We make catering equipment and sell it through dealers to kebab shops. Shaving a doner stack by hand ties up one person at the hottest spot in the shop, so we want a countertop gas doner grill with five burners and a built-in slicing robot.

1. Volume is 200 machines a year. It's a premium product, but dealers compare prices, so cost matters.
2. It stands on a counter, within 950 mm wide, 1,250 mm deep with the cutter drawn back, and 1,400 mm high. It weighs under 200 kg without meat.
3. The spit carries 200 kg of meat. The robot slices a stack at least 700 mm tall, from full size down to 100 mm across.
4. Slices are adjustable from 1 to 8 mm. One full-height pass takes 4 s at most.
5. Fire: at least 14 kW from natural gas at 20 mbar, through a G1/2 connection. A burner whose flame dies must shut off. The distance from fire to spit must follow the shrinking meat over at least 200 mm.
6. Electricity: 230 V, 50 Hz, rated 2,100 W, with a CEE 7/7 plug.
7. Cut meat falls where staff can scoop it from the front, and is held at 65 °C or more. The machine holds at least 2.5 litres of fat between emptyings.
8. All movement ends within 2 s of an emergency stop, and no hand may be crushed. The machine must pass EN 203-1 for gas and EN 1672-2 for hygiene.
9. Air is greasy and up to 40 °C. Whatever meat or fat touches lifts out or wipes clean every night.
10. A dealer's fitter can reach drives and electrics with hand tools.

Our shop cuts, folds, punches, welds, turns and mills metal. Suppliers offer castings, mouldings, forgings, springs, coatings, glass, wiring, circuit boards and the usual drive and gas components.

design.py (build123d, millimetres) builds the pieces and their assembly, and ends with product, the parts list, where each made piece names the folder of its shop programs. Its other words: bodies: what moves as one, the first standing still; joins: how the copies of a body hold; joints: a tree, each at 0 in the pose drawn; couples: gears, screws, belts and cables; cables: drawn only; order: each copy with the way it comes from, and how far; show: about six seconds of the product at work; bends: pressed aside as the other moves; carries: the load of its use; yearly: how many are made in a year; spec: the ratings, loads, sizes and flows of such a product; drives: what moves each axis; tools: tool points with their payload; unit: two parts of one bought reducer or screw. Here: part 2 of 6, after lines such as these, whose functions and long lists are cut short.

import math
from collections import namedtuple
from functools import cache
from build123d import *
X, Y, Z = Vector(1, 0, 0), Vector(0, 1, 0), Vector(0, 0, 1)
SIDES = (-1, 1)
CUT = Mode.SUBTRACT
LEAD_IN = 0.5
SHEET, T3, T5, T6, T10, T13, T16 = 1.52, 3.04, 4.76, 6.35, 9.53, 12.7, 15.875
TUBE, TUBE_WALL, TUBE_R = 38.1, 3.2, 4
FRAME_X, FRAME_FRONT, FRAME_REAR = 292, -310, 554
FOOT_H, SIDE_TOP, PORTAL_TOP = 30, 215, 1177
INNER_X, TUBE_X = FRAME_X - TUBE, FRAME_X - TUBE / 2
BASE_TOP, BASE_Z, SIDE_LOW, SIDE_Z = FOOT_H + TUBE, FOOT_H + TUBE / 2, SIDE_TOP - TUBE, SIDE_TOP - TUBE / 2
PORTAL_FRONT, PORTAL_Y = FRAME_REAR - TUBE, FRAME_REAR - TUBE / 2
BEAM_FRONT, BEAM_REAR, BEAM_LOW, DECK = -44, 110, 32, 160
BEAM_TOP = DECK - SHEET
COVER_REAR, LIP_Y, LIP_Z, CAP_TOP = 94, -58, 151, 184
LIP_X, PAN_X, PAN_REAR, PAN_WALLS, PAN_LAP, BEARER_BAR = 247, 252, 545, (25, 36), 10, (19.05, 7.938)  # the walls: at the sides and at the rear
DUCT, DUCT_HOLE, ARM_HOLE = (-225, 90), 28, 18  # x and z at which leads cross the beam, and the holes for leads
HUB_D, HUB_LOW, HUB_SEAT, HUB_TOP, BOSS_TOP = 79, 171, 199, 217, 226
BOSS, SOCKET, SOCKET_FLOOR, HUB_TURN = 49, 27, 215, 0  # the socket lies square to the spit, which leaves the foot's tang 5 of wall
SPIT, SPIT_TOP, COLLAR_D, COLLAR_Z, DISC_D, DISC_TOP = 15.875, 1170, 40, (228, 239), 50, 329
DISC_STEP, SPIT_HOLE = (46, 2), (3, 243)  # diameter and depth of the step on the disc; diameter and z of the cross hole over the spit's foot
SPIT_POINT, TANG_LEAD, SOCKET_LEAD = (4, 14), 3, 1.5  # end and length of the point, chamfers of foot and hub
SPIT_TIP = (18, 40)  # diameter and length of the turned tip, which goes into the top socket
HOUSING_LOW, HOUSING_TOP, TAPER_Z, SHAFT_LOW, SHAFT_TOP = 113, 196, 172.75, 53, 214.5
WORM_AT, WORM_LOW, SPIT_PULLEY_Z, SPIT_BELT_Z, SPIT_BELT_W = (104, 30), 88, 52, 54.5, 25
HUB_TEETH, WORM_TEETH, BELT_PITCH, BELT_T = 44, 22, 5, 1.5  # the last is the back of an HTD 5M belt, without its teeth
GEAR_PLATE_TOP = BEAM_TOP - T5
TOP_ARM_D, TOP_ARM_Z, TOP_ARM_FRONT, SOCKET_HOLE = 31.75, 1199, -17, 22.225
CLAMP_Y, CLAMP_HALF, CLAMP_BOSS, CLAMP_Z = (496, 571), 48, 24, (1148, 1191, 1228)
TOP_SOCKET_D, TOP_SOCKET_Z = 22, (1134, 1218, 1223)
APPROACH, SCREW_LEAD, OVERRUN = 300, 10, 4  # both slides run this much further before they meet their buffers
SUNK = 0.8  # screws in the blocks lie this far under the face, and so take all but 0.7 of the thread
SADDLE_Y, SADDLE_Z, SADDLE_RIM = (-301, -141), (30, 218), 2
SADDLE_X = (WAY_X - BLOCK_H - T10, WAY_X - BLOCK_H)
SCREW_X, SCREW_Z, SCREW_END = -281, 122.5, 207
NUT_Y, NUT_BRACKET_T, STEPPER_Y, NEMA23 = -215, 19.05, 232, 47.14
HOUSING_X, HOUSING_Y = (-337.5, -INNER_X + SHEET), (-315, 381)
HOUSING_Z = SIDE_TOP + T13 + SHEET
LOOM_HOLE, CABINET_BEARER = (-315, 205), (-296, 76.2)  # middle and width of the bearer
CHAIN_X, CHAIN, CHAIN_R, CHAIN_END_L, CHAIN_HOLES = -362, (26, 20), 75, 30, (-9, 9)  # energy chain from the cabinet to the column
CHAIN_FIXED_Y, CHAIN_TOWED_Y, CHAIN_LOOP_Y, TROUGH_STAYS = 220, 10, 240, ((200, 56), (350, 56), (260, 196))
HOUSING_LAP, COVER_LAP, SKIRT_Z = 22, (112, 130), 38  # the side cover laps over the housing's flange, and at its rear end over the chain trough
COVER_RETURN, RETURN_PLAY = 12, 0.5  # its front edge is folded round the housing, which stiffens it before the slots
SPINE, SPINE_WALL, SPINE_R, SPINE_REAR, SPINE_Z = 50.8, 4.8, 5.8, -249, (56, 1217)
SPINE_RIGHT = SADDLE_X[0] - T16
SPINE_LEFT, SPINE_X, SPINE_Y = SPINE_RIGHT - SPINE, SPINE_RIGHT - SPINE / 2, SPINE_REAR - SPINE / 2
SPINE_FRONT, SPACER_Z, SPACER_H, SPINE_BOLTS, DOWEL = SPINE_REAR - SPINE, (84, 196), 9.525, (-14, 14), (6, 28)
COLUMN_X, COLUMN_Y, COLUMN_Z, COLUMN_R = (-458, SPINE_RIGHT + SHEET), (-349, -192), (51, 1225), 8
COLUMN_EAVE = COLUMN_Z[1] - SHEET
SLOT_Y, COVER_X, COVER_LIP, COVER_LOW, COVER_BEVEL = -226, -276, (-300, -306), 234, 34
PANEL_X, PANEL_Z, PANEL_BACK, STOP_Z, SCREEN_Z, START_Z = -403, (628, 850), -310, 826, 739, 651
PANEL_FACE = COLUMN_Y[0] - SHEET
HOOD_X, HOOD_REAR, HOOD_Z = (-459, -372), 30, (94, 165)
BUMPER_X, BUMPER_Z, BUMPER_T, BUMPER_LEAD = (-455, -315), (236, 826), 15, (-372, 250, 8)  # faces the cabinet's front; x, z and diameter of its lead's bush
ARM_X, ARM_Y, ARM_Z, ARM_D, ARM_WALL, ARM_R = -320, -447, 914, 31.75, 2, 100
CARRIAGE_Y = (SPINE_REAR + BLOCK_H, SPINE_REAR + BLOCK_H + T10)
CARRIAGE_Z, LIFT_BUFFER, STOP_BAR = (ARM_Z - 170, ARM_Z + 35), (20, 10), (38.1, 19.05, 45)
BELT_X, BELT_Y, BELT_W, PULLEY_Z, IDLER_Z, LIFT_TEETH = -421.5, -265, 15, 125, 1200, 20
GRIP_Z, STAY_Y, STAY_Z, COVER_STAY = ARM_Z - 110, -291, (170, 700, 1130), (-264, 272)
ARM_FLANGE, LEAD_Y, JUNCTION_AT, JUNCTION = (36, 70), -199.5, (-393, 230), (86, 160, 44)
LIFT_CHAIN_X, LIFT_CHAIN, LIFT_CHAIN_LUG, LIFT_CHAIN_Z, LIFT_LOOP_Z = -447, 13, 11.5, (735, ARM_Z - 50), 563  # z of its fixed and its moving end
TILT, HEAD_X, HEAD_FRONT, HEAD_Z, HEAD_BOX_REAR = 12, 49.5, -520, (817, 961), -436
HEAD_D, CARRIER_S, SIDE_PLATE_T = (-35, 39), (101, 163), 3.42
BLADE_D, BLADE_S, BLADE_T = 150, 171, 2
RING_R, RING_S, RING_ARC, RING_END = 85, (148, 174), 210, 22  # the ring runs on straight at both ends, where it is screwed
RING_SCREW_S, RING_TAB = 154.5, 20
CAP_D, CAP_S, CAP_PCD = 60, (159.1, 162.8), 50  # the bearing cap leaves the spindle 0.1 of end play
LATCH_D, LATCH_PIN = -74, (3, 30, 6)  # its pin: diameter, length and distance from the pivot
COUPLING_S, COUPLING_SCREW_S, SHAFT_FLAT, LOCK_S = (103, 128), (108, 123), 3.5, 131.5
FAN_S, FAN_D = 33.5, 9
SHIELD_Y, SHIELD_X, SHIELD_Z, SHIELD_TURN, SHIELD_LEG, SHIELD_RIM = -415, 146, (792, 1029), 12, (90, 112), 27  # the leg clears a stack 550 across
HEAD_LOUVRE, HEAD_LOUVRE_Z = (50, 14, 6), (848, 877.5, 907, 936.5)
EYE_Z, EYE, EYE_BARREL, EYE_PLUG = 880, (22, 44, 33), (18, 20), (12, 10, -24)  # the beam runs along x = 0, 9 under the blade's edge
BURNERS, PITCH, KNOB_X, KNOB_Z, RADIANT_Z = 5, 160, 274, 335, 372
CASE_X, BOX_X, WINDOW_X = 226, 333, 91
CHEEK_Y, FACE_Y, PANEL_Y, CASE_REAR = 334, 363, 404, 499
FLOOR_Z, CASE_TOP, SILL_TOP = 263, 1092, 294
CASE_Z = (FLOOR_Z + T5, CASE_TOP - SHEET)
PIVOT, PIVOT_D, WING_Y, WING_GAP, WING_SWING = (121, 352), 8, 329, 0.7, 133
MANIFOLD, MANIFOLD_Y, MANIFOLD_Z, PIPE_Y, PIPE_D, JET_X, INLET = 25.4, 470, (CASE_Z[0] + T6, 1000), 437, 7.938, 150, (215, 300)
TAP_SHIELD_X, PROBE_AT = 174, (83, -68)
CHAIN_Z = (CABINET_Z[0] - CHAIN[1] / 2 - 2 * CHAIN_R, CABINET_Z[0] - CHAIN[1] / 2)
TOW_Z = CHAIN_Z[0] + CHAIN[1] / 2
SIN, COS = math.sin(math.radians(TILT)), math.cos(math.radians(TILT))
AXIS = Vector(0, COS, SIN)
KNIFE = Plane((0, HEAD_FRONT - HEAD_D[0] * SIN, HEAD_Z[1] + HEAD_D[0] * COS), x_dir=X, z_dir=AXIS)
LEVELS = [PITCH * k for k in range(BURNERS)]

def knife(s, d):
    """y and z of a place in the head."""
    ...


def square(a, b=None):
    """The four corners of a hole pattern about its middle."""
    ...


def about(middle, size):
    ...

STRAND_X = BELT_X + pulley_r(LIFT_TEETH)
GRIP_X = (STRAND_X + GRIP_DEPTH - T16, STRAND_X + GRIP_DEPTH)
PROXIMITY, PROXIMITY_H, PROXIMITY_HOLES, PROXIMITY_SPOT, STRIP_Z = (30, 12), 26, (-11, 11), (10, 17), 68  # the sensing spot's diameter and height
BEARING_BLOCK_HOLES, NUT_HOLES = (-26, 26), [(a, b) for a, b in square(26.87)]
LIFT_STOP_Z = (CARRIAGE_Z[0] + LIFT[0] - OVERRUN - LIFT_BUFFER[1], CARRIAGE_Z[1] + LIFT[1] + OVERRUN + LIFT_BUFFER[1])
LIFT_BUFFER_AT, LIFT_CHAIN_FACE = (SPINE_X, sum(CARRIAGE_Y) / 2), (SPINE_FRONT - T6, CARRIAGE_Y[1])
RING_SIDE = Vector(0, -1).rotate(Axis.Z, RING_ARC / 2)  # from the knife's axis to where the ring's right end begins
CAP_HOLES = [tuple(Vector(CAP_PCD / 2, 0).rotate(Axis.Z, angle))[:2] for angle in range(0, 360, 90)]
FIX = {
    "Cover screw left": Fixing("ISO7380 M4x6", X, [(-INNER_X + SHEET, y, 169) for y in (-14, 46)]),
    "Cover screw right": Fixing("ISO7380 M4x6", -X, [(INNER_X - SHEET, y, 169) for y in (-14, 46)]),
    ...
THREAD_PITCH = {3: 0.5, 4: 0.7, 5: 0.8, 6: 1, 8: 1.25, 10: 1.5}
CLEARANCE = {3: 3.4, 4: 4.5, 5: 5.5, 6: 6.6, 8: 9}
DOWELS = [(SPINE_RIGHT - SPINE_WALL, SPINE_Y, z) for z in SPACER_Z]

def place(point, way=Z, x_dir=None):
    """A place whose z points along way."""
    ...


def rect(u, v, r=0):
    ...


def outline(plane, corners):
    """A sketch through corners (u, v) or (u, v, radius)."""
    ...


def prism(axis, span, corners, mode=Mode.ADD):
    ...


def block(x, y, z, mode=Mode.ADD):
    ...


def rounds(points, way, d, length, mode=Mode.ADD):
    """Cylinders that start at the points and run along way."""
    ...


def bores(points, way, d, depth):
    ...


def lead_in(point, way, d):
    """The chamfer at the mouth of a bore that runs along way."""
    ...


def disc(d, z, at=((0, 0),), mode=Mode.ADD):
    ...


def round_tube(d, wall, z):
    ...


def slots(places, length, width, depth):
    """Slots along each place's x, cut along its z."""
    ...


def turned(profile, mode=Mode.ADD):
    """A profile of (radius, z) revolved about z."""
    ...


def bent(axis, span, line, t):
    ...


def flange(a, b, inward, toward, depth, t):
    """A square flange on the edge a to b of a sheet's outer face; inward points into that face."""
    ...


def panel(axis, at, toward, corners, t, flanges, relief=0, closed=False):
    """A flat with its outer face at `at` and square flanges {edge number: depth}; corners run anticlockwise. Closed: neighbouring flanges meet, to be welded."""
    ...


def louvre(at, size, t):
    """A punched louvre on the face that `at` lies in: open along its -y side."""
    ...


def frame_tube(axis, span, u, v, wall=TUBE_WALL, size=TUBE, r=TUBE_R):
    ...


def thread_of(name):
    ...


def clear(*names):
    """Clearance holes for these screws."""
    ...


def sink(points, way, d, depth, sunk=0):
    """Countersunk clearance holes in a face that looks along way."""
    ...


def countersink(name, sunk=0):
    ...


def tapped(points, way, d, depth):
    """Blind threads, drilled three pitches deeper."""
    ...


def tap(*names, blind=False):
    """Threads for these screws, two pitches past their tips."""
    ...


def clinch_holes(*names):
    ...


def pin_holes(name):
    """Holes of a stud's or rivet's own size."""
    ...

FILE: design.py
def make_beam_cover():  # bedded on food-grade silicone round the hub housing; the notches at the ends of its lip are dammed with weld
    with BuildPart() as part:
        bent("x", (-LIP_X, LIP_X), [(COVER_REAR, DECK), (BEAM_FRONT - 1, DECK), (LIP_Y, LIP_Z)], SHEET)
        bent("y", (BEAM_FRONT + 4, COVER_REAR + PAN_LAP), [(-INNER_X, 181), (-INNER_X, BEAM_TOP), (INNER_X, BEAM_TOP), (INNER_X, 181)], SHEET)
        disc(76.6, (BEAM_TOP, DECK), mode=CUT)
        clear("Cover screw left", "Cover screw right")
    return part.part


def make_beam_cap():
    deep = FRAME_X - INNER_X + SHEET
    with BuildPart() as part:
        corners = [(BEAM_FRONT + 1, 70), (COVER_REAR, 70), (COVER_REAR, CAP_TOP), (-22, CAP_TOP), (BEAM_FRONT + 1, 165)]
        panel("x", FRAME_X, -X, corners, SHEET, {2: deep, 3: deep - 1.5, 4: FRAME_X - INNER_X - T5 - 0.3}, relief=0.8)
        clear("Beam cap screw")
    return part.part


def make_beam_floor():
    ear, (front, rear) = (-14, 45), (BEAM_FRONT, BEAM_REAR)
    half = [(INNER_X, front, 3), (INNER_X, ear[0], 3), (FRAME_X - 6, ear[0], 3), (FRAME_X - 6, ear[1], 3), (INNER_X, ear[1], 3), (INNER_X, rear, 3)]
    with BuildPart() as part:
        prism("z", (FOOT_H - SHEET, FOOT_H), half + [(-x, y, r) for x, y, r in half[::-1]])
        clear("Beam floor screw")
    return part.part


def make_drip_pan():  # lies in the beam cover and is seal welded to it, floor and walls: it is wiped in place, and its fat runs down into the tray
    side, rear = PAN_WALLS
    with BuildPart() as part:
        panel("z", 0, Z, rect((-PAN_X, PAN_X), (0, PAN_REAR - COVER_REAR)), SHEET, {1: side, 2: rear, 3: side}, closed=True)
    return part.part


# ---------------------------------------------------------------- spit

CUP_SEAT, LOWER_SEAT, SHAFT_SEAT = 51.97, 46.98, 25.01  # press fits of the 30205 and 6005 bearings
HUB_HOUSING = [(24, HOUSING_LOW), (26.5, HOUSING_LOW), (27, HOUSING_LOW + 0.5), (27, BEAM_TOP), (38, BEAM_TOP), (38, HUB_LOW - 2), (37, HUB_LOW - 1),
               (30, HUB_LOW - 1), (30, HOUSING_TOP - 0.5), (29.5, HOUSING_TOP), (26.5, HOUSING_TOP), (CUP_SEAT / 2, HOUSING_TOP - 0.5), (CUP_SEAT / 2, TAPER_Z),
               (22, TAPER_Z), (22, HOUSING_LOW + 12.5), (LOWER_SEAT / 2, HOUSING_LOW + 12.5), (LOWER_SEAT / 2, HOUSING_LOW + 0.5)]
HUB_SHAFT = [(0, SHAFT_LOW), (12, SHAFT_LOW), (SHAFT_SEAT / 2, SHAFT_LOW + 0.5), (SHAFT_SEAT / 2, HOUSING_TOP - 7), (15.5, HOUSING_TOP - 7), (16, HOUSING_TOP - 6.5),
             (16, HUB_SEAT), (10.01, HUB_SEAT), (10.01, SHAFT_TOP - 0.5), (9.5, SHAFT_TOP), (0, SHAFT_TOP)]
HUB = [(31, HUB_LOW), (HUB_D / 2 - 0.5, HUB_LOW), (HUB_D / 2, HUB_LOW + 0.5), (HUB_D / 2, HUB_TOP - 1), (HUB_D / 2 - 1, HUB_TOP), (35, HUB_TOP),
       (35, BOSS_TOP), (10, BOSS_TOP), (10, HUB_SEAT + 0.5), (10.5, HUB_SEAT), (31, HUB_SEAT)]
HUB_SEAM, HUB_NOTCH, BOSS_R, SOCKET_R = (210, 0.9, 0.6), (16, 3, 203), 5, 3.5  # z, width, depth; width, depth, floor
SHAFT_THREAD, PULLEY_SPACER, KEYWAY_TO, TANG, TANG_HOLE = (8, 19), (31.75, 3.2), 12.8, SOCKET - 0.3, SPIT + 0.1
HUB_KEY, PULLEY_KEY = (6, 14, 206.7, 10, 3.5), (8, 25, 70, 12.5, 4)  # DIN 6885 A: width, length, z, shaft radius, seat depth
SPIT_FOOT = [(6, SOCKET_FLOOR), (18, SOCKET_FLOOR), (18, COLLAR_Z[0]), (COLLAR_D / 2, COLLAR_Z[0]), (COLLAR_D / 2, COLLAR_Z[1] - 1),
             (COLLAR_D / 2 - 1, COLLAR_Z[1]), (6, COLLAR_Z[1])]
TOP_SOCKET_SEAT = TOP_ARM_Z + TOP_ARM_D / 2
TOP_SOCKET = [(9.75, TOP_SOCKET_Z[0]), (10.5, TOP_SOCKET_Z[0]), (TOP_SOCKET_D / 2, TOP_SOCKET_Z[0] + 0.5), (TOP_SOCKET_D / 2, TOP_SOCKET_SEAT),
              (13, TOP_SOCKET_SEAT), (13, TOP_SOCKET_Z[1]), (15.5, TOP_SOCKET_Z[1]), (15.5, TOP_SOCKET_Z[2] - 1), (14.5, TOP_SOCKET_Z[2]),
              (0, TOP_SOCKET_Z[2]), (0, SPIT_TOP + 4), (9.25, SPIT_TOP + 4), (9.25, TOP_SOCKET_Z[0] + 0.5)]


def make_hub_housing():
    with BuildPart() as part:
        turned(HUB_HOUSING)
        disc(5, (BEAM_TOP, HUB_LOW), [p[:2] for p in FIX["Hub housing screw"].points], CUT)
    return part.part


def make_hub_shaft():
    with BuildPart() as part:
        turned(HUB_SHAFT)
        for width, length, z, r, depth in (HUB_KEY, PULLEY_KEY):
            slots([place((r - depth, 0, z), X, Z)], length, width, depth + 1)
        tapped([(0, 0, SHAFT_LOW)], Z, *SHAFT_THREAD)
    return part.part


def make_hub():
    with BuildPart() as part:
        turned(HUB)
        turned(rect((HUB_D / 2 - HUB_SEAM[2], HUB_D), (HUB_SEAM[0], HUB_SEAM[0] + HUB_SEAM[1])), CUT)
        with BuildSketch(Plane.XY.offset(HUB_TOP)):
            Circle(HUB_D / 2)
            RectangleRounded(BOSS, BOSS, BOSS_R, mode=CUT)
        extrude(amount=BOSS_TOP - HUB_TOP, mode=CUT)
        prism("z", (SOCKET_FLOOR, BOSS_TOP), rect(about(0, SOCKET), about(0, SOCKET), SOCKET_R), CUT)
        chamfer(part.faces().sort_by(Axis.Z)[-1].inner_wires()[0].edges(), SOCKET_LEAD)
        block((0, KEYWAY_TO), about(0, HUB_KEY[0]), (HUB_SEAT, SOCKET_FLOOR), CUT)
        for side in SIDES:
            prism("z", (HUB_NOTCH[2], HUB_TOP), rect(about(side * (HUB_D / 2 + 10 - HUB_NOTCH[1]), 20), about(0, HUB_NOTCH[0]), SOCKET_R), CUT)
    return part.part


def make_pulley_spacer():
    with BuildPart() as part:
        round_tube(*PULLEY_SPACER, (WORM_LOW, HOUSING_LOW))
    return part.part


def make_shaft_spacer():  # the end screw clamps both inner rings through it, so that the balls take none of its pull
    with BuildPart() as part:
        round_tube(*PULLEY_SPACER, (HOUSING_LOW + 12, TAPER_Z + 1.25))
    return part.part


def make_end_washer():
    with BuildPart() as part:
        disc(34, (0, T3))
        disc(CLEARANCE[8], (0, T3), mode=CUT)
    return part.part


def make_gear_plate():  # its slots tension the belt
    with BuildPart() as part:
        prism("z", (GEAR_PLATE_TOP - T5, GEAR_PLATE_TOP), rect(about(WORM_AT[0], 80), (-29, 96), 4))
        slots([place((x, y, GEAR_PLATE_TOP), -Z) for x, y, _ in FIX["Gear plate stud"].points], 12, CLEARANCE[6], T5)
        countersink("Worm screw")
    return part.part


def make_spit_foot():
    with BuildPart() as part:
        turned(SPIT_FOOT)
        with BuildSketch(Plane.XY.offset(SOCKET_FLOOR)):
            Circle(COLLAR_D)
            RectangleRounded(TANG, TANG, SOCKET_R + 0.5, rotation=HUB_TURN, mode=CUT)
        extrude(amount=COLLAR_Z[0] - SOCKET_FLOOR, mode=CUT)
        chamfer(part.faces().sort_by(Axis.Z)[0].outer_wire().edges(), TANG_LEAD)
        block(about(0, TANG_HOLE), about(0, TANG_HOLE), (SOCKET_FLOOR, COLLAR_Z[1]), CUT)
    return part.part


def make_spit():
    half = [(SPIT / 2, HUB_TOP), (SPIT / 2, SPIT_TOP - SPIT_POINT[1]), (SPIT_POINT[0] / 2, SPIT_TOP)]
    with BuildPart() as part:
        for axis, mode in (("x", Mode.ADD), ("y", Mode.INTERSECT)):
            prism(axis, about(0, SPIT), half + [(-u, z) for u, z in half[::-1]], mode)
        turned(rect((SPIT_TIP[0] / 2, SPIT), (SPIT_TOP - SPIT_TIP[1], SPIT_TOP)), CUT)
        bores([(SPIT / 2, 0, SPIT_HOLE[1])], -X, SPIT_HOLE[0], SPIT)
    return part.part


SPIT_DISC = [(0, T5), (DISC_STEP[0] / 2, T5), (DISC_STEP[0] / 2, T5 - DISC_STEP[1]), (DISC_D / 2, T5 - DISC_STEP[1]), (DISC_D / 2, 0), (0, 0)]


def make_spit_disc():
    with BuildPart() as part:
        turned(SPIT_DISC)
        block(about(0, TANG_HOLE), about(0, TANG_HOLE), (0, T5), CUT)
    return part.part


CLAMP_BORE, CLAMP_GAP, CLAMP_R, CLAMP_SLOT = TOP_ARM_D + 0.15, TUBE + 0.3, (3, 12), 16


def make_top_clamp():
    half = [(CLAMP_HALF, CLAMP_Z[0]), (CLAMP_HALF, CLAMP_Z[1], CLAMP_R[0]), (CLAMP_BOSS, CLAMP_Z[1]), (CLAMP_BOSS, CLAMP_Z[2], CLAMP_R[1])]
    with BuildPart() as part:
        prism("y", CLAMP_Y, half + [(-x, *rest) for x, *rest in half[::-1]])
        block(about(0, 2 * CLAMP_HALF), about(PORTAL_Y, CLAMP_GAP), (CLAMP_Z[0], PORTAL_TOP), CUT)
        bores([(0, CLAMP_Y[0], TOP_ARM_Z)], Y, CLAMP_BORE, CLAMP_Y[1] - CLAMP_Y[0])
        lead_in((0, CLAMP_Y[0], TOP_ARM_Z), Y, CLAMP_BORE)
        slots([place(p, -Z) for p in FIX["Clamp screw"].points], CLAMP_SLOT, CLEARANCE[6], CLAMP_Z[1] - PORTAL_TOP)
        tap("Arm set screw")
    return part.part


def make_top_arm():
    with BuildPart() as part:
        rounds([(0, TOP_ARM_FRONT, TOP_ARM_Z)], Y, TOP_ARM_D, CLAMP_Y[1] - TOP_ARM_FRONT)
        disc(SOCKET_HOLE, about(TOP_ARM_Z, TOP_ARM_D), mode=CUT)
    return part.part


def make_top_socket():
    with BuildPart() as part:
        turned(TOP_SOCKET)
    return part.part


# ---------------------------------------------------------------- approach axis

def dowel_holes():
    """Two dowels through spine, spacers and saddle keep the column from turning on its bolts."""
    bores(DOWELS, X, DOWEL[0], SPINE_WALL + T16 + T10)


def make_saddle():
    with BuildPart() as part:
        prism("x", SADDLE_X, rect(SADDLE_Y, SADDLE_Z, 3))
        countersink("Saddle screw", SUNK)
        clear("Nut bracket screw")
        tap("Spine bolt")
        dowel_holes()
    return part.part


def make_spine_spacer():  # two flat bars, so that the side cover's slots are narrow and brushes can close them
    with BuildPart() as part:
        block((0, T16), about(0, SPINE), about(0, SPACER_H))
        bores([(0, k, 0) for k in SPINE_BOLTS], X, CLEARANCE[6], T16)
        bores([(0, 0, 0)], X, DOWEL[0], T16)
    return part.part


NUT_BRACKET_X, NUT_BRACKET_W, NUT_BRACKET_TOP, NUT_BORE = (SADDLE_X[1], SCREW_X + 20), 69.85, SCREW_Z + 25.4, 28.1
NUT_BRACKET_Z, SWITCH_GAP = (NUT_BRACKET_TOP - NUT_BRACKET_W, NUT_BRACKET_TOP), 2
SWITCH_STEP = (-TUBE_X - PROXIMITY[1] / 2 - SWITCH_GAP, BASE_TOP + PROXIMITY_H + 5)  # x of its wall and z of its roof


def make_nut_bracket():  # the wall of its step passes the sensing faces of the approach switches
    with BuildPart() as part:
        prism("y", (NUT_Y, NUT_Y + NUT_BRACKET_T), rect(NUT_BRACKET_X, NUT_BRACKET_Z))
        block((SWITCH_STEP[0], NUT_BRACKET_X[1]), (NUT_Y, NUT_Y + NUT_BRACKET_T), (NUT_BRACKET_Z[0], SWITCH_STEP[1]), CUT)
        bores([(SCREW_X, NUT_Y, SCREW_Z)], Y, NUT_BORE, NUT_BRACKET_T)
        lead_in((SCREW_X, NUT_Y, SCREW_Z), Y, NUT_BORE)
        bores([(x, NUT_Y, z) for x, _, z in FIX["Ball nut screw"].points], Y, 5, NUT_BRACKET_T)
        tap("Nut bracket screw", blind=True)
    return part.part


BEARING_BLOCK, SEAT_6001 = (38.1, 66), (12.01, 27.98, 8)  # press fits of a 6001 bearing: shaft, bore, width
RING_CLEAR = 24  # bore that clears the bearing's inner ring
BLOCK_FLOAT = 6.6  # holes for the M5 screws: each block is tightened where the ball nut leads it


def make_bearing_block():  # seat for a 6001 bearing
    with BuildPart() as part:
        block(about(0, BEARING_BLOCK[0]), about(0, BEARING_BLOCK[1]), (0, T13))
        disc(SEAT_6001[1], (T13 - SEAT_6001[2], T13), mode=CUT)
        lead_in((0, 0, T13), -Z, SEAT_6001[1])
        disc(RING_CLEAR, (0, T13), mode=CUT)
        disc(BLOCK_FLOAT, (0, T13), [(0, k) for k in BEARING_BLOCK_HOLES], CUT)
    return part.part


def make_stepper_bracket():  # NEMA 23 face
    with BuildPart() as part:
        bent("x", about(SCREW_X, 58), [(STEPPER_Y - T5, SCREW_Z + 30), (STEPPER_Y - T5, BASE_TOP), (STEPPER_Y + 52, BASE_TOP)], T5)
        bores([(SCREW_X, STEPPER_Y, SCREW_Z)], -Y, 38.3, T5)
        tap("Stepper screw")
        clear("Stepper bracket screw")
    return part.part


def make_axis_housing():
    wall = (HOUSING_X[1] - SHEET - 1, HOUSING_X[1] + 1)
    with BuildPart() as part:
        panel("z", HOUSING_Z, -Z, rect(HOUSING_X, HOUSING_Y), SHEET, {0: HOUSING_Z - BASE_TOP, 1: HOUSING_Z - 100, 3: HOUSING_LAP}, closed=True)
        prism("x", wall, [(BEAM_FRONT - 2, 90), (390, 90), (390, 192), (240, 192), (240, 222), (140, 222), (140, 225), (129, 225), (129, 182), (BEAM_FRONT - 2, 182)], CUT)
        bores([(*LOOM_HOLE, HOUSING_Z)], -Z, DUCT_HOLE, SHEET)
        clear("Housing screw", "Cabinet screw")
        clinch_holes("Side cover screw")
    return part.part


COVER_SLOT, COVER_SLOT_FRONT = SPACER_H + 2, SPINE_FRONT - OVERRUN - 3


def make_side_cover():  # its slots are open to the rear: with its six screws out it slides off forward, past the column, and the guides can be greased
    x, eave, front = (HOUSING_X[0] - SHEET, HOUSING_X[0]), HOUSING_Z - 4, HOUSING_Y[0] - RETURN_PLAY - SHEET
    with BuildPart() as part:
        prism("x", x, [(front + 2 * SHEET, SKIRT_Z, 2), (COVER_LAP[1], SKIRT_Z, 2), (COVER_LAP[1], eave, 2), (front + 2 * SHEET, eave)])
        flange((x[0], front, BASE_TOP), (x[0], front, eave), Y, X, COVER_RETURN, SHEET)
        for z in SPACER_Z:
            prism("x", x, rect((COVER_SLOT_FRONT, HOUSING_Y[1]), about(z, COVER_SLOT), 2), CUT)
        clear("Side cover screw", "Cover lap screw")
    return part.part


def make_chain_trough():  # the fixed wall behind the side cover; its foot is folded into a trough for the energy chain
    x, eave, ledge = (HOUSING_X[0], HOUSING_X[0] + SHEET), HOUSING_Z - HOUSING_LAP - 0.5, 60
    floor, outer, front, rear = CHAIN_Z[0] - CHAIN[1] / 2 - 0.5, CHAIN_X - CHAIN[0] / 2 - 4, CHAIN_TOWED_Y - CHAIN_END_L, HOUSING_Y[1]
    with BuildPart() as part:
        prism("x", x, [(front, SKIRT_Z), (rear, SKIRT_Z), (rear, eave, 2), (COVER_LAP[0], eave, 2), (COVER_LAP[0], ledge, 4), (front, ledge, 2)])
        bent("y", (front, rear), [(x[0], SKIRT_Z), (x[0], floor), (outer, floor), (outer, floor + 14)], SHEET)
        slots([place((x[0], y, SCREW_Z + k), X, Y) for y in (215, 305) for k in range(-30, 31, 12)], 70, 5, SHEET)
        clear("Trough screw")
        clinch_holes("Cover lap screw")
    return part.part


def make_cabinet_bearer():
    with BuildPart() as part:
        prism("z", (SIDE_TOP, SIDE_TOP + T13), rect(about(CABINET_BEARER[0], CABINET_BEARER[1]), (236, 374)))
        countersink("Bearer screw")
        disc(6, (SIDE_TOP, SIDE_TOP + T13), [p[:2] for p in FIX["Cabinet screw"].points], CUT)
    return part.part


# ---------------------------------------------------------------- column

def make_spine():
    with BuildPart() as part:
        frame_tube("z", SPINE_Z, SPINE_X, SPINE_Y, SPINE_WALL, SPINE, SPINE_R)
        clear("Spine bolt")
        bores([(SPINE_LEFT, y, z) for _, y, z in FIX["Spine bolt"].points], X, 11, SPINE_WALL)  # the heads pass this wall and bear on the far one
        dowel_holes()
        bores([(SPINE_LEFT, y, z) for _, y, z in DOWELS], X, 8, SPINE_WALL)
        tap("Lift rail screw", "Lift stop screw", "Motor plate screw", "Lift switch screw", "Junction box screw", "Chain bracket screw")
        bores([(SPINE_LEFT, STAY_Y, z) for z in STAY_Z], X, 5, SPINE_WALL)
        bores([(SPINE_RIGHT, *COVER_STAY)], -X, 5, SPINE_WALL)
    return part.part


def make_motor_plate():  # its slots tension the belt
    with BuildPart() as part:
        prism("y", (SPINE_REAR, SPINE_REAR + T6), rect((BELT_X - 30, SPINE_RIGHT - 3), about(PULLEY_Z, 60), 4))
        bores([(BELT_X, SPINE_REAR, PULLEY_Z)], Y, 40.2, T6)
        bores(FIX["Gearbox screw"].points, Y, CLEARANCE[5], T6)
        slots([place(p, -Y, Z) for p in FIX["Motor plate screw"].points], 11, CLEARANCE[5], T6)
    return part.part


def make_idler_plate():
    with BuildPart() as part:
        prism("y", (SPINE_REAR, SPINE_REAR + T10), rect((BELT_X - 16, SPINE_RIGHT - 10), about(IDLER_Z, 28), 4))
        tap("Idler screw")
    return part.part


def make_lower_stop():  # its buffer stands under the carriage's edge
    (width, high, reach), top = STOP_BAR, LIFT_STOP_Z[0]
    with BuildPart() as part:
        block(about(SPINE_X, width), (SPINE_REAR, SPINE_REAR + reach), (top - high, top))
        clear("Lift stop screw")
        bores([(*LIFT_BUFFER_AT, top)], -Z, 6, high)
    return part.part


def make_upper_stop():
    with BuildPart() as part:
        prism("z", (LIFT_STOP_Z[1], LIFT_STOP_Z[1] + T10), rect(about(SPINE_X, 28), (SPINE_REAR + T10, SPINE_REAR + STOP_BAR[2])))
        bores([(*LIFT_BUFFER_AT, LIFT_STOP_Z[1])], Z, 6, T10)
    return part.part


def make_chain_bracket():
    with BuildPart() as part:
        prism("y", (LIFT_CHAIN_FACE[0], SPINE_FRONT), rect((LIFT_CHAIN_X - LIFT_CHAIN / 2, SPINE_X + 20), about(LIFT_CHAIN_Z[0], CHAIN_END_L), 3))
        clear("Chain bracket screw")
        tap("Lift chain screw")
    return part.part


def make_carriage():  # the ear for the arm widens toward its root, where the thrust of the knife bends it
    left, right, ear, (low, top) = GRIP_X[0] - 1, SPINE_RIGHT, ARM_X + ARM_FLANGE[0] / 2, CARRIAGE_Z
    chain, lug = LIFT_CHAIN_X - LIFT_CHAIN / 2, about(LIFT_CHAIN_Z[1], CHAIN_END_L)
    with BuildPart() as part:
        prism("y", CARRIAGE_Y, [(left, low, 4), (right, low, 4), (right, low + 40, 10), (ear, ARM_Z - 45, 10), (ear, top, 4), (SPINE_LEFT, top, 4),
                                (chain, lug[1], 4), (chain, lug[0], 4), (left, lug[0] - 20, 4)])
        slots([place((ARM_X - 7, CARRIAGE_Y[0], ARM_Z), Y)], 36, 22, T10)
        countersink("Carriage screw", SUNK)
        clear("Arm screw", "Belt grip screw")
        bores(FIX["Lead clamp screw"].points + FIX["Carriage chain screw"].points, -Y, 4, T10 + 4)
    return part.part


GRIP_FRONT, GRIP_H, GRIP_CHANNEL = BELT_Y - 19, 38.1, 18.5
TOOTH, GRIP_TEETH = (3.3, 2.1), [BELT_PITCH * k for k in range(-3, 4)]


def make_belt_grip():  # its grooves take the teeth of the HTD 5M belt
    with BuildPart() as part:
        block(GRIP_X, (GRIP_FRONT, CARRIAGE_Y[0]), about(GRIP_Z, GRIP_H))
        block((STRAND_X, GRIP_X[1]), about(BELT_Y, GRIP_CHANNEL), about(GRIP_Z, GRIP_H), CUT)
        for k in GRIP_TEETH:
            prism("x", (STRAND_X - TOOTH[1], STRAND_X), rect(about(BELT_Y, GRIP_CHANNEL), about(GRIP_Z + k, TOOTH[0]), TOOTH[0] / 2 - 0.05), CUT)
        clear("Belt jaw screw")
        tap("Belt grip screw", blind=True)
    return part.part


def make_belt_jaw():
    with BuildPart() as part:
        prism("x", (GRIP_X[1], GRIP_X[1] + T5), rect(about(BELT_Y, 38), about(GRIP_Z, 38), 2))
        tap("Belt jaw screw")
    return part.part

def make_column_shell():
    (left, right), front = COLUMN_X, COLUMN_Y[0]
    with BuildPart() as part:
        bent("z", (COLUMN_Z[0], COLUMN_EAVE), [(left, STAY_Y + 12), (left, front), (right, front, COLUMN_R), (right, SLOT_Y)], SHEET)
        prism("y", (front, front + SHEET), rect(about(PANEL_X, 76), (PANEL_Z[0] + 8, PANEL_Z[1] - 6), 4), CUT)
        for z in SPACER_Z:
            block((SPINE_RIGHT, right), (SPINE_FRONT - 1.5, SLOT_Y), about(z, SPACER_H + 2), CUT)
        bores([(right, *COVER_STAY)], -X, CLEARANCE[5], SHEET)
        clear("Stay screw")
        clinch_holes("Panel screw right", "Panel screw left")
    return part.part


def column_insert(z):
    (left, right), front = (COLUMN_X[0] + SHEET, SPINE_RIGHT), COLUMN_Y[0] + SHEET
    prism("z", z, [(left, front, SHEET), (right, front, COLUMN_R), (right, COLUMN_Y[1] - 8, 3), (left, COLUMN_Y[1] - 8, 3)])


def make_column_head():  # welded from below, so that the cap lies flat
    with BuildPart() as part:
        column_insert((COLUMN_EAVE - T5, COLUMN_EAVE))
        tap("Column cap screw")
    return part.part


def make_column_floor():
    with BuildPart() as part:
        column_insert((COLUMN_Z[0], COLUMN_Z[0] + SHEET))
        slots([place((PANEL_X, y, COLUMN_Z[0])) for y in (-335, -323, -311)], 70, 5, SHEET)
    return part.part


COVER_PLAN = [COVER_LIP, (COVER_X, COVER_LIP[1]), (COVER_X, COLUMN_Y[1] - COVER_BEVEL), (COVER_X - COVER_BEVEL, COLUMN_Y[1]), (COLUMN_X[0] - SHEET, COLUMN_Y[1])]


def make_column_cover():
    rear = (COLUMN_Y[1] - SHEET - 1, COLUMN_Y[1] + 1)
    with BuildPart() as part:
        bent("z", (COLUMN_Z[0], COLUMN_EAVE), COVER_PLAN + [(COLUMN_X[0] - SHEET, STAY_Y - 10)], SHEET)
        block((COLUMN_X[1], 0), (COLUMN_Y[0], 0), (0, COVER_LOW), CUT)
        block(about(BELT_X, 61), rear, (0, PULLEY_Z + 32), CUT)
        bores([(BUMPER_LEAD[0], COLUMN_Y[1], BUMPER_LEAD[1])], -Y, BUMPER_LEAD[2] + 0.2, SHEET)
        clear("Stay screw", "Cover stay screw")
    return part.part


def make_column_cap():
    with BuildPart() as part:
        plan = [(COLUMN_X[0] - SHEET, COLUMN_Y[0]), (COLUMN_X[1], COLUMN_Y[0], COLUMN_R + SHEET), (COLUMN_X[1], COVER_LIP[1], 1)] + [(*p, 2) for p in COVER_PLAN[1:]]
        prism("z", (COLUMN_EAVE, COLUMN_Z[1]), plan)
        clear("Column cap screw")
    return part.part


def make_motor_hood():
    deep = HOOD_Z[1] - HOOD_Z[0]
    with BuildPart() as part:
        panel("z", HOOD_Z[1], -Z, rect(HOOD_X, (COLUMN_Y[1], HOOD_REAR)), SHEET, {1: deep, 2: deep, 3: deep})
        slots([place((sum(HOOD_X) / 2, HOOD_REAR, z), -Y) for z in range(106, 150, 12)], 50, 5, SHEET)
    return part.part


def make_tow_bracket():  # takes the energy chain along
    with BuildPart() as part:
        bent("y", about(CHAIN_TOWED_Y, CHAIN_END_L), [(HOOD_X[1], HOOD_Z[0] + 35), (HOOD_X[1], TOW_Z), (CHAIN_X + CHAIN[0] / 2, TOW_Z)], T3)
        clear("Tow screw")
    return part.part


def make_control_panel():
    left, right = COLUMN_X[0] - SHEET, COLUMN_X[1] + SHEET
    with BuildPart() as part:
        bent("z", PANEL_Z, [(left, PANEL_BACK), (left, PANEL_FACE), (right, PANEL_FACE, COLUMN_R), (right, PANEL_BACK)], SHEET)
        prism("y", (PANEL_FACE, COLUMN_Y[0]), rect(about(PANEL_X, 60.4), about(SCREEN_Z, 100.4)), CUT)
        bores([(PANEL_X, PANEL_FACE, STOP_Z)], Y, 22.3, SHEET)  # IEC 60947-5-1 D22
        bores([(PANEL_X, PANEL_FACE, START_Z)], Y, 16.2, SHEET)
        clear("Panel screw right", "Panel screw left")
    return part.part


# ---------------------------------------------------------------- arm and head

ARM_ROOT = CARRIAGE_Y[0] - T6
HEAD_KNEE = knife((HEAD_BOX_REAR - KNIFE.origin.Y - HEAD_D[1] * SIN) / COS, HEAD_D[1])
CARRIER_X, CARRIER_D = (SIDE_PLATE_T - HEAD_X, HEAD_X - SHEET), (HEAD_D[0] + SHEET, HEAD_D[1])
SEAT_S, NOSE_D, NOSE_S, CARRIER_R, MOTOR_PILOT = 136, 41, 166, 2, (38.15, 2.5)
SHOULDER_S, STUB_S, FLAT_END, FLANGE_S = 159, COUPLING_S[1] - 10.5, COUPLING_S[1] - 1, BLADE_S - 4
SPINDLE_SEAT, SEAL_W, CAP_PLAY = 28.02, 5, 0.05  # the seat is 28 H7
SPINDLE_THREAD, RELIEF, RELIEF_D = (12, 1), (SEAT_S - 1.5, SEAT_S + 0.5), 10.5  # the relief ends under the bearing, so that the collar clamps
SPINDLE = [(0, STUB_S), (3.5, STUB_S), (3.99, STUB_S + 0.5), (3.99, COUPLING_S[1]), (RELIEF_D / 2, COUPLING_S[1]), (SPINDLE_THREAD[0] / 2, COUPLING_S[1] + 0.75),
           (SPINDLE_THREAD[0] / 2, RELIEF[0]), (SEAT_6001[0] / 2, RELIEF[1]), (SEAT_6001[0] / 2, SHOULDER_S), (8, SHOULDER_S), (8, FLANGE_S), (20, FLANGE_S), (20, BLADE_S),
           (7.97, BLADE_S), (7.97, BLADE_S + 1.4), (7.57, BLADE_S + 1.8), (0, BLADE_S + 1.8)]
SPINDLE_COLLAR = [(SPINDLE_THREAD[0] / 2, SEAT_S), (8, SEAT_S), (8, SEAT_S - 1), (11, SEAT_S - 1), (11, COUPLING_S[1]), (SPINDLE_THREAD[0] / 2, COUPLING_S[1])]
BEARING_CAP = [(RING_CLEAR / 2, CAP_S[0]), ((CAP_D - CAP_PLAY) / 2 - LEAD_IN, CAP_S[0]), ((CAP_D - CAP_PLAY) / 2, CAP_S[0] + LEAD_IN), ((CAP_D - CAP_PLAY) / 2, CAP_S[1]),
               (NOSE_D / 2, CAP_S[1]), (NOSE_D / 2, NOSE_S), (SEAT_6001[1] / 2 + LEAD_IN, NOSE_S), (SEAT_6001[1] / 2, NOSE_S - LEAD_IN),
               (SEAT_6001[1] / 2, NOSE_S - SEAL_W), (RING_CLEAR / 2, NOSE_S - SEAL_W)]
DRIVE_PINS = [(13, 0), tuple(Vector(16, 0).rotate(Axis.Z, 120))[:2]]  # unequal and out of line: the blade goes on one way round only
BLADE_THREAD, BEARING_SPACER, SPACER_S = (8, 16), (15.875, 1.8), (SEAT_S + SEAT_6001[2], SHOULDER_S - SEAT_6001[2])
KEY_HOLE, LOCK_HOLE, LOCK_THREAD, LOCK_PUSH = 5.5, 4.2, (10, 11), 5
EYE_WINDOW = 13


def make_arm():
    with BuildPart() as part:
        with BuildLine() as path:
            FilletPolyline((ARM_X, ARM_ROOT, ARM_Z), (ARM_X, ARM_Y, ARM_Z), (-HEAD_X, ARM_Y, ARM_Z), radius=ARM_R)
        with BuildSketch(Plane((ARM_X, ARM_ROOT, ARM_Z), z_dir=-Y)):
            Circle(ARM_D / 2)
            Circle(ARM_D / 2 - ARM_WALL, mode=CUT)
        sweep(path=path.line)
    return part.part


def make_arm_flange():
    with BuildPart() as part:
        prism("y", (ARM_ROOT, CARRIAGE_Y[0]), rect(about(ARM_X, ARM_FLANGE[0]), about(ARM_Z, ARM_FLANGE[1]), 4))
        bores([(ARM_X, ARM_ROOT, ARM_Z)], Y, ARM_HOLE, T6)
        tap("Arm screw")
    return part.part


def make_head_plate():
    front, low, rear = HEAD_FRONT + SHEET, HEAD_Z[0] + SHEET, CARRIER_S[1]
    with BuildPart() as part:
        prism("x", (-HEAD_X, CARRIER_X[0]), [(front, low), (HEAD_BOX_REAR, low), (HEAD_BOX_REAR, HEAD_KNEE[1] - 18), knife(90, HEAD_D[1]), knife(rear, HEAD_D[1]),
                                             knife(rear, CARRIER_D[0]), (front, HEAD_Z[1] - SHEET / COS + SHEET * SIN / COS)])
        bores([(-HEAD_X, ARM_Y, ARM_Z)], X, ARM_HOLE, SIDE_PLATE_T)
        bores([(-HEAD_X, *knife(LOCK_S, 0))], X, 10.3, SIDE_PLATE_T)
        clear("Carrier screw")
    return part.part


def make_head_floor():
    with BuildPart() as part:
        bent("x", (CARRIER_X[0], CARRIER_X[1] - 0.3), [(HEAD_BOX_REAR, HEAD_Z[0] + 3), HEAD_KNEE, knife(CARRIER_S[0] - 0.3, HEAD_D[1])], SHEET)
        bores([(0, HEAD_BOX_REAR, EYE_Z)], -Y, EYE_BARREL[0] + 0.3, SHEET)
    return part.part


def make_knife_carrier():  # NEMA 23 face, seats for two 6001 bearings and their cap
    with BuildPart() as part:
        prism("z", CARRIER_S, rect(CARRIER_X, CARRIER_D, CARRIER_R))
        disc(CAP_D, (CAP_S[0], CARRIER_S[1]), mode=CUT)
        disc(SPINDLE_SEAT, (SEAT_S, CAP_S[0]), mode=CUT)
        lead_in((0, 0, CAP_S[0]), -Z, SPINDLE_SEAT)
        disc(RING_CLEAR, CARRIER_S, mode=CUT)
        disc(MOTOR_PILOT[0], (CARRIER_S[0], CARRIER_S[0] + MOTOR_PILOT[1]), mode=CUT)
        lead_in((0, 0, CARRIER_S[0]), Z, MOTOR_PILOT[0])
        for name in ("Carrier screw", "Knife motor screw", "Bearing cap screw", "Guard screw", "Chute screw", "Hood screw", "Shield screw"):
            d, length = thread_of(name)
            points = [KNIFE.to_local_coords(Vector(p)) for p in FIX[name].points]
            tapped(points, KNIFE.to_local_coords(KNIFE.origin - FIX[name].way), d, length + 2 * THREAD_PITCH[d])
        bores([(0, 0, s) for s in COUPLING_SCREW_S], X, KEY_HOLE, CARRIER_X[1])  # to the coupling's set screws, under the hood
        for d, depth in (LOCK_THREAD, (LOCK_THREAD[0] - 1, LOCK_THREAD[1] + 3), (LOCK_HOLE, -CARRIER_X[0])):
            bores([(CARRIER_X[0], 0, LOCK_S)], X, d, depth)
    return part.part


def make_bearing_cap():  # stands before the outer ring of the front bearing, and so keeps spindle and blade in the head; it holds the lip seal
    d = thread_of("Bearing cap screw")[0]
    with BuildPart() as part:
        turned(BEARING_CAP)
        sink([(*p, CAP_S[1]) for p in CAP_HOLES], Z, d, CAP_S[1] - CAP_S[0])
    return part.part


def make_spindle():
    with BuildPart() as part:
        turned(SPINDLE)
        turned(rect((RELIEF_D / 2, SEAT_6001[0]), RELIEF), CUT)
        tapped([(0, 0, SPINDLE[-1][1])], -Z, *BLADE_THREAD)
        disc(3, (FLANGE_S, BLADE_S), DRIVE_PINS, CUT)
        block((SHAFT_FLAT, 4), (-4, 4), (STUB_S, FLAT_END), CUT)
    return part.part


def make_bearing_spacer():  # faced at both ends
    with BuildPart() as part:
        round_tube(*BEARING_SPACER, SPACER_S)
    return part.part


def make_spindle_collar():  # a nut M12x1 that clamps both inner rings, set with a hook spanner to 20 N m and thread locker; the spindle lock drops into its side
    r = SPINDLE_COLLAR[3][0]
    with BuildPart() as part:
        turned(SPINDLE_COLLAR)
        bores([(-r, 0, LOCK_S)], X, LOCK_HOLE, r)
        bores([(r, 0, LOCK_S)], -X, thread_of("Collar screw")[0], r)
    return part.part


RING_SLOT, RING_PLAY = (18, 4, 155), 0.15  # length, width and s of the slot for the latch
RING_ENDS = [Plane((0, 0, 0), (s * RING_SIDE.X, RING_SIDE.Y, 0), Z * s) for s in SIDES]  # x outward, y along the ring's straight end
LATCH_R, LATCH_NECK, LATCH_CAM = RING_R + LATCH_D, 9, about(RING_SLOT[2], RING_SLOT[1] - 0.5)
LATCH = [(LATCH_NECK, CARRIER_S[1]), (LATCH_NECK, LATCH_CAM[1]), (LATCH_R, LATCH_CAM[1]), (LATCH_R, LATCH_CAM[0])]


def make_guard_disc():  # sits on the bearing cap's nose, and comes off over the spindle's flange
    inside, face, tab = RING_R - SHEET, CARRIER_S[1] + T3, about(RING_END / 2, RING_TAB)
    with BuildPart() as part:
        with BuildSketch(Plane.XY.offset(CARRIER_S[1])):
            Circle(inside - 4)
            Rectangle(RING_R, 24, rotation=-90, align=(Align.MIN, Align.CENTER))
            Circle(inside - RING_PLAY, mode=Mode.INTERSECT)
            with Locations((0, 45)):
                Rectangle(2 * RING_R, RING_R, align=(Align.CENTER, Align.MIN), mode=CUT)
            Circle(NOSE_D / 2 + 0.15, mode=CUT)
            with Locations((0, LATCH_D)):
                Circle(PIVOT_D / 2 + 0.1, mode=CUT)
            with Locations(*square(68, 44)):
                Circle(CLEARANCE[4] / 2, mode=CUT)
        extrude(amount=T3)
        for end in RING_ENDS:
            flat = end.offset(CARRIER_S[1] * end.z_dir.Z)
            extrude(outline(flat, rect((inside - 3 * T3, RING_R), (tab[0] - T3, RING_R / 2))), T3, dir=Z, mode=CUT)
            extrude(outline(flat, rect((inside - 3 * T3, inside - 2 * T3), tab)), T3, dir=Z)
            flange(*(end.from_local_coords((inside, v)) + Z * face for v in tab), -end.x_dir, -Z, face - RING_S[0], T3)
            bores([end.from_local_coords((inside, RING_END / 2)) + Z * RING_SCREW_S], -end.x_dir, 4, T3)
    return part.part


def make_guard_ring():  # screwed to the guard disc at both ends; the latch holds its crown
    wall = (RING_R - SHEET, RING_R)
    with BuildPart() as part:
        revolve(outline(Plane.XZ.rotated((0, 0, -90 - RING_ARC / 2)), rect(wall, RING_S)), Axis.Z, RING_ARC)
        for end in RING_ENDS:
            extrude(outline(end.offset(RING_S[0] * end.z_dir.Z), rect(wall, (0, RING_END))), RING_S[1] - RING_S[0], dir=Z)
            bores([end.from_local_coords((RING_R, RING_END / 2)) + Z * RING_SCREW_S], -end.x_dir, CLEARANCE[4], SHEET)
        slots([place((0, -RING_R - 1, RING_SLOT[2]), Y)], RING_SLOT[0], RING_SLOT[1], 5)
    return part.part


def make_ring_latch():  # its rim stands in the ring's slot; half a turn brings the flat there, and the unscrewed ring comes off for washing
    with BuildPart() as part:
        turned([(0, CARRIER_S[1])] + LATCH + [(0, LATCH_CAM[0])])
        block(about(0, 2 * LATCH_R), (LATCH_NECK, LATCH_R), LATCH_CAM, CUT)
        disc(5, (LATCH_CAM[0], CARRIER_S[1]), mode=CUT)
        disc(LATCH_PIN[0], (LATCH_CAM[0], CARRIER_S[1]), [(0, LATCH_PIN[2])], CUT)
    return part.part


def make_head_hood(louvres=True):
    corners = [(HEAD_FRONT, HEAD_Z[0]), (HEAD_BOX_REAR, HEAD_Z[0]), HEAD_KNEE, knife(CARRIER_S[1], HEAD_D[1]), knife(CARRIER_S[1], HEAD_D[0]), (HEAD_FRONT, HEAD_Z[1])]
    with BuildPart() as part:
        panel("x", HEAD_X, -X, corners, SHEET, {k: 2 * HEAD_X for k in (0, 4, 5)})
        bores([(HEAD_X, *knife(FAN_S, FAN_D))], -X, 58, SHEET)
        bores([(HEAD_X, y, HEAD_Z[0] + 8) for y in (-510, -444)], -X, 3.4, SHEET)
        clear("Hood screw", "Shield screw", "Fan screw")
        clinch_holes("Fan plate screw")
        for z in HEAD_LOUVRE_Z * louvres:
            louvre(place((0, HEAD_FRONT, z), -Y), HEAD_LOUVRE, SHEET)
    return part.part


def make_fan_plate():
    with BuildPart() as part:
        prism("x", (HEAD_X, HEAD_X + SHEET), [(-517, 878, 3), (-439, 878, 3), (-439, 974.5, 3), (-517, 958, 3)])
        with BuildSketch(Plane((HEAD_X, *knife(FAN_S, FAN_D)), AXIS, X)):
            for r in (27.5, 22.5, 17.5):
                Circle(r + 1.8)
                Circle(r - 1.8, mode=CUT)
            for angle in (0, 90):
                Rectangle(70, 1.6, rotation=angle, mode=CUT)
        extrude(amount=SHEET, mode=CUT)
        clear("Fan plate screw", "Fan screw")
    return part.part


def make_chute():
    corner = knife(92, HEAD_D[1])
    with BuildPart() as part:
        bent("x", (-HEAD_X + 1, HEAD_X - 1), [knife(136, HEAD_D[1]), corner, (corner[0], HEAD_Z[0] + 3)], SHEET)
        bores([(0, corner[0], EYE_Z)], Y, EYE_WINDOW, SHEET)  # the sensor looks through from behind, out of the slices' way
        clear("Chute screw")
    return part.part


def make_splash_shield():
    leg = Vector(math.sin(math.radians(SHIELD_TURN)), math.cos(math.radians(SHIELD_TURN)))
    knee, (low, top), eave = Vector(SHIELD_X, SHIELD_Y), SHIELD_Z, SHIELD_Z[1] - 2 * SHEET
    (short, long), rim = SHIELD_LEG, 83
    tip, inward = knee + leg * long, Z.cross(leg)
    with BuildPart() as part:
        bent("z", (low, eave), [(HEAD_X + 2 * SHEET, SHIELD_Y), (knee.X, knee.Y), (tip.X, tip.Y)], SHEET)
        bent("z", (912, 985), [(HEAD_X, SHIELD_Y + 44), (HEAD_X, SHIELD_Y), (HEAD_X + 10, SHIELD_Y)], SHEET)
        flange((HEAD_X + 2 * SHEET, SHIELD_Y, top), knee - X * 3 + Z * top, -Z, Y, SHIELD_RIM, SHEET)
        flange(knee + leg * 3 + Z * top, knee + leg * rim + Z * top, -Z, inward, SHIELD_RIM, SHEET)
        seam = (inward + Y).normalized()
        gap = Plane(knee + Z * (top - SHEET), seam, Z)
        extrude(outline(gap, rect((2.5, 2 * SHIELD_RIM), about(0, 1.2))), SHEET, dir=Z, mode=CUT)
        taper = Plane(knee, leg, leg.cross(Z))
        extrude(outline(taper, [(short, low), (long + 1, low), (long + 1, top), (short, top), (short, eave), (long, eave, 8)]), SHEET, dir=inward, mode=CUT)
        corner = [(rim, 10), (rim + 1, 10), (rim + 1, SHIELD_RIM + 1), (rim - 20, SHIELD_RIM + 1), (rim - 20, SHIELD_RIM), (rim, SHIELD_RIM, 12)]
        extrude(outline(Plane(knee + Z * (top - SHEET), leg, Z), corner), SHEET, dir=Z, mode=CUT)
        clear("Shield screw")
    return part.part


# ---------------------------------------------------------------- burner

CHEEK_PLAN = [(WINDOW_X, FACE_Y), (131, FACE_Y), (148, CHEEK_Y), (CASE_X, CHEEK_Y)]
CASE_RETURN, CASE_BACK = 20, CASE_REAR - SHEET


def case_plan(edge):
    """Outline of the burner's floor and top; edge is y of the recess before the radiants."""
    right = [(WINDOW_X + 12, edge, 3), (PIVOT[0] - 8, PIVOT[1] - 9, 3), (140, CHEEK_Y, 3), (CASE_X, CHEEK_Y)]
    return [(-x, *rest) for x, *rest in right[::-1]] + right + [(CASE_X, PANEL_Y), (BOX_X, PANEL_Y), (BOX_X, CASE_REAR), (-CASE_X, CASE_REAR)]


def make_burner_floor():
    with BuildPart() as part:
        prism("z", (FLOOR_Z, CASE_Z[0]), case_plan(FACE_Y))
        slots([place((x, 440, FLOOR_Z), Z, Y) for x in range(-120, 121, 30)], 70, 10, T5)
        slots([place((KNOB_X + k, 431, FLOOR_Z), Z, Y) for k in (-30, -10, 10, 30)], 40, 10, T5)  # cool air for the taps
        clear("Burner screw", "Lock screw", "Manifold foot screw")
        tap("Lower pivot screw")
    return part.part


def make_cheek_left():
    with BuildPart() as part:
        bent("z", CASE_Z, [(CASE_RETURN - CASE_X, CASE_BACK), (-CASE_X, CASE_BACK)] + [(-x, y) for x, y in CHEEK_PLAN[::-1]], SHEET)
        clinch_holes("Back screw")
    return part.part


def make_cheek_right():
    with BuildPart() as part:
        bent("z", CASE_Z, CHEEK_PLAN + [(CASE_X, PANEL_Y + 10)], SHEET)
    return part.part


def make_tap_shield():  # screens the taps and knobs from the radiants
    x, rear = (TAP_SHIELD_X, TAP_SHIELD_X + SHEET), CASE_BACK - 4
    with BuildPart() as part:
        prism("x", x, rect((CHEEK_Y + SHEET, rear), (CASE_Z[0] + 20, CASE_Z[1])))
        for z, width in ((KNOB_Z, 12), (RADIANT_Z + PROBE_AT[1], 6)):
            slots([place((x[0], rear, z + k), X, Y) for k in LEVELS], 2 * (rear - PIPE_Y) + width, width, SHEET)
    return part.part


def make_knob_box():
    with BuildPart() as part:
        bent("z", CASE_Z, [(CASE_X, PANEL_Y), (BOX_X, PANEL_Y), (BOX_X, CASE_BACK), (BOX_X - CASE_RETURN, CASE_BACK)], SHEET)
        bores([(KNOB_X, PANEL_Y, KNOB_Z + k) for k in LEVELS], Y, 14, SHEET)
        clear("Tap screw")
        clinch_holes("Back screw")
    return part.part


def make_burner_top():
    outer = CASE_X + 2 * SHEET
    with BuildPart() as part:
        prism("z", (CASE_Z[1], CASE_TOP), case_plan(FACE_Y))
        for side in SIDES:
            flange((side * outer, CHEEK_Y, CASE_TOP), (side * outer, PANEL_Y - 4, CASE_TOP), X * -side, -Z, 16, SHEET)
        fillet(part.edges().filter_by(Axis.X).group_by(Axis.Z)[0].group_by(Axis.Y)[0], 8)
        bores([(-outer, CHEEK_Y + 34, CASE_TOP - 10)], X, 4, 2 * outer)
        clear("Liner screw")
        pin_holes("Liner rivet")
        clinch_holes("Upper pivot screw")
    return part.part


def make_top_liner():
    with BuildPart() as part:
        prism("z", (CASE_Z[1] - SHEET, CASE_Z[1]), rect((-100, 100), (386, 480), 3))
        pin_holes("Liner rivet")
        clinch_holes("Liner screw")
    return part.part


def make_sill():
    tab = (-20, 0)
    with BuildPart() as part:
        prism("y", (FACE_Y, FACE_Y + SHEET), [(-WINDOW_X, CASE_Z[0]), (WINDOW_X, CASE_Z[0]), (WINDOW_X, SILL_TOP), (tab[1], SILL_TOP), (tab[1], 327, 9.5),
                                              (tab[0], 327, 9.5), (tab[0], SILL_TOP), (-WINDOW_X, SILL_TOP)])
    return part.part


def make_burner_back():
    with BuildPart() as part:
        prism("y", (CASE_BACK, CASE_REAR), rect((-CASE_X, BOX_X), (CASE_Z[0] + 0.3, CASE_Z[1] - 0.3), 2))
        slots([place((x, CASE_BACK, z + k), Y) for x in (-150, 130, 270) for z in (400, 680, 960) for k in (-24, -8, 8, 24)], 70, 6, SHEET)
        bores([(INLET[0], CASE_BACK, INLET[1])], Y, 33, SHEET)
        clear("Back screw", "Manifold post screw")
    return part.part


def make_heat_baffle():
    with BuildPart() as part:
        line = [(-105, CASE_BACK), (-85, CASE_BACK), (-85, CASE_BACK - 12), (85, CASE_BACK - 12), (85, CASE_BACK), (105, CASE_BACK)]
        bent("z", (CASE_Z[0] + 20, CASE_Z[1] - 20), line[::-1], SHEET)
    return part.part
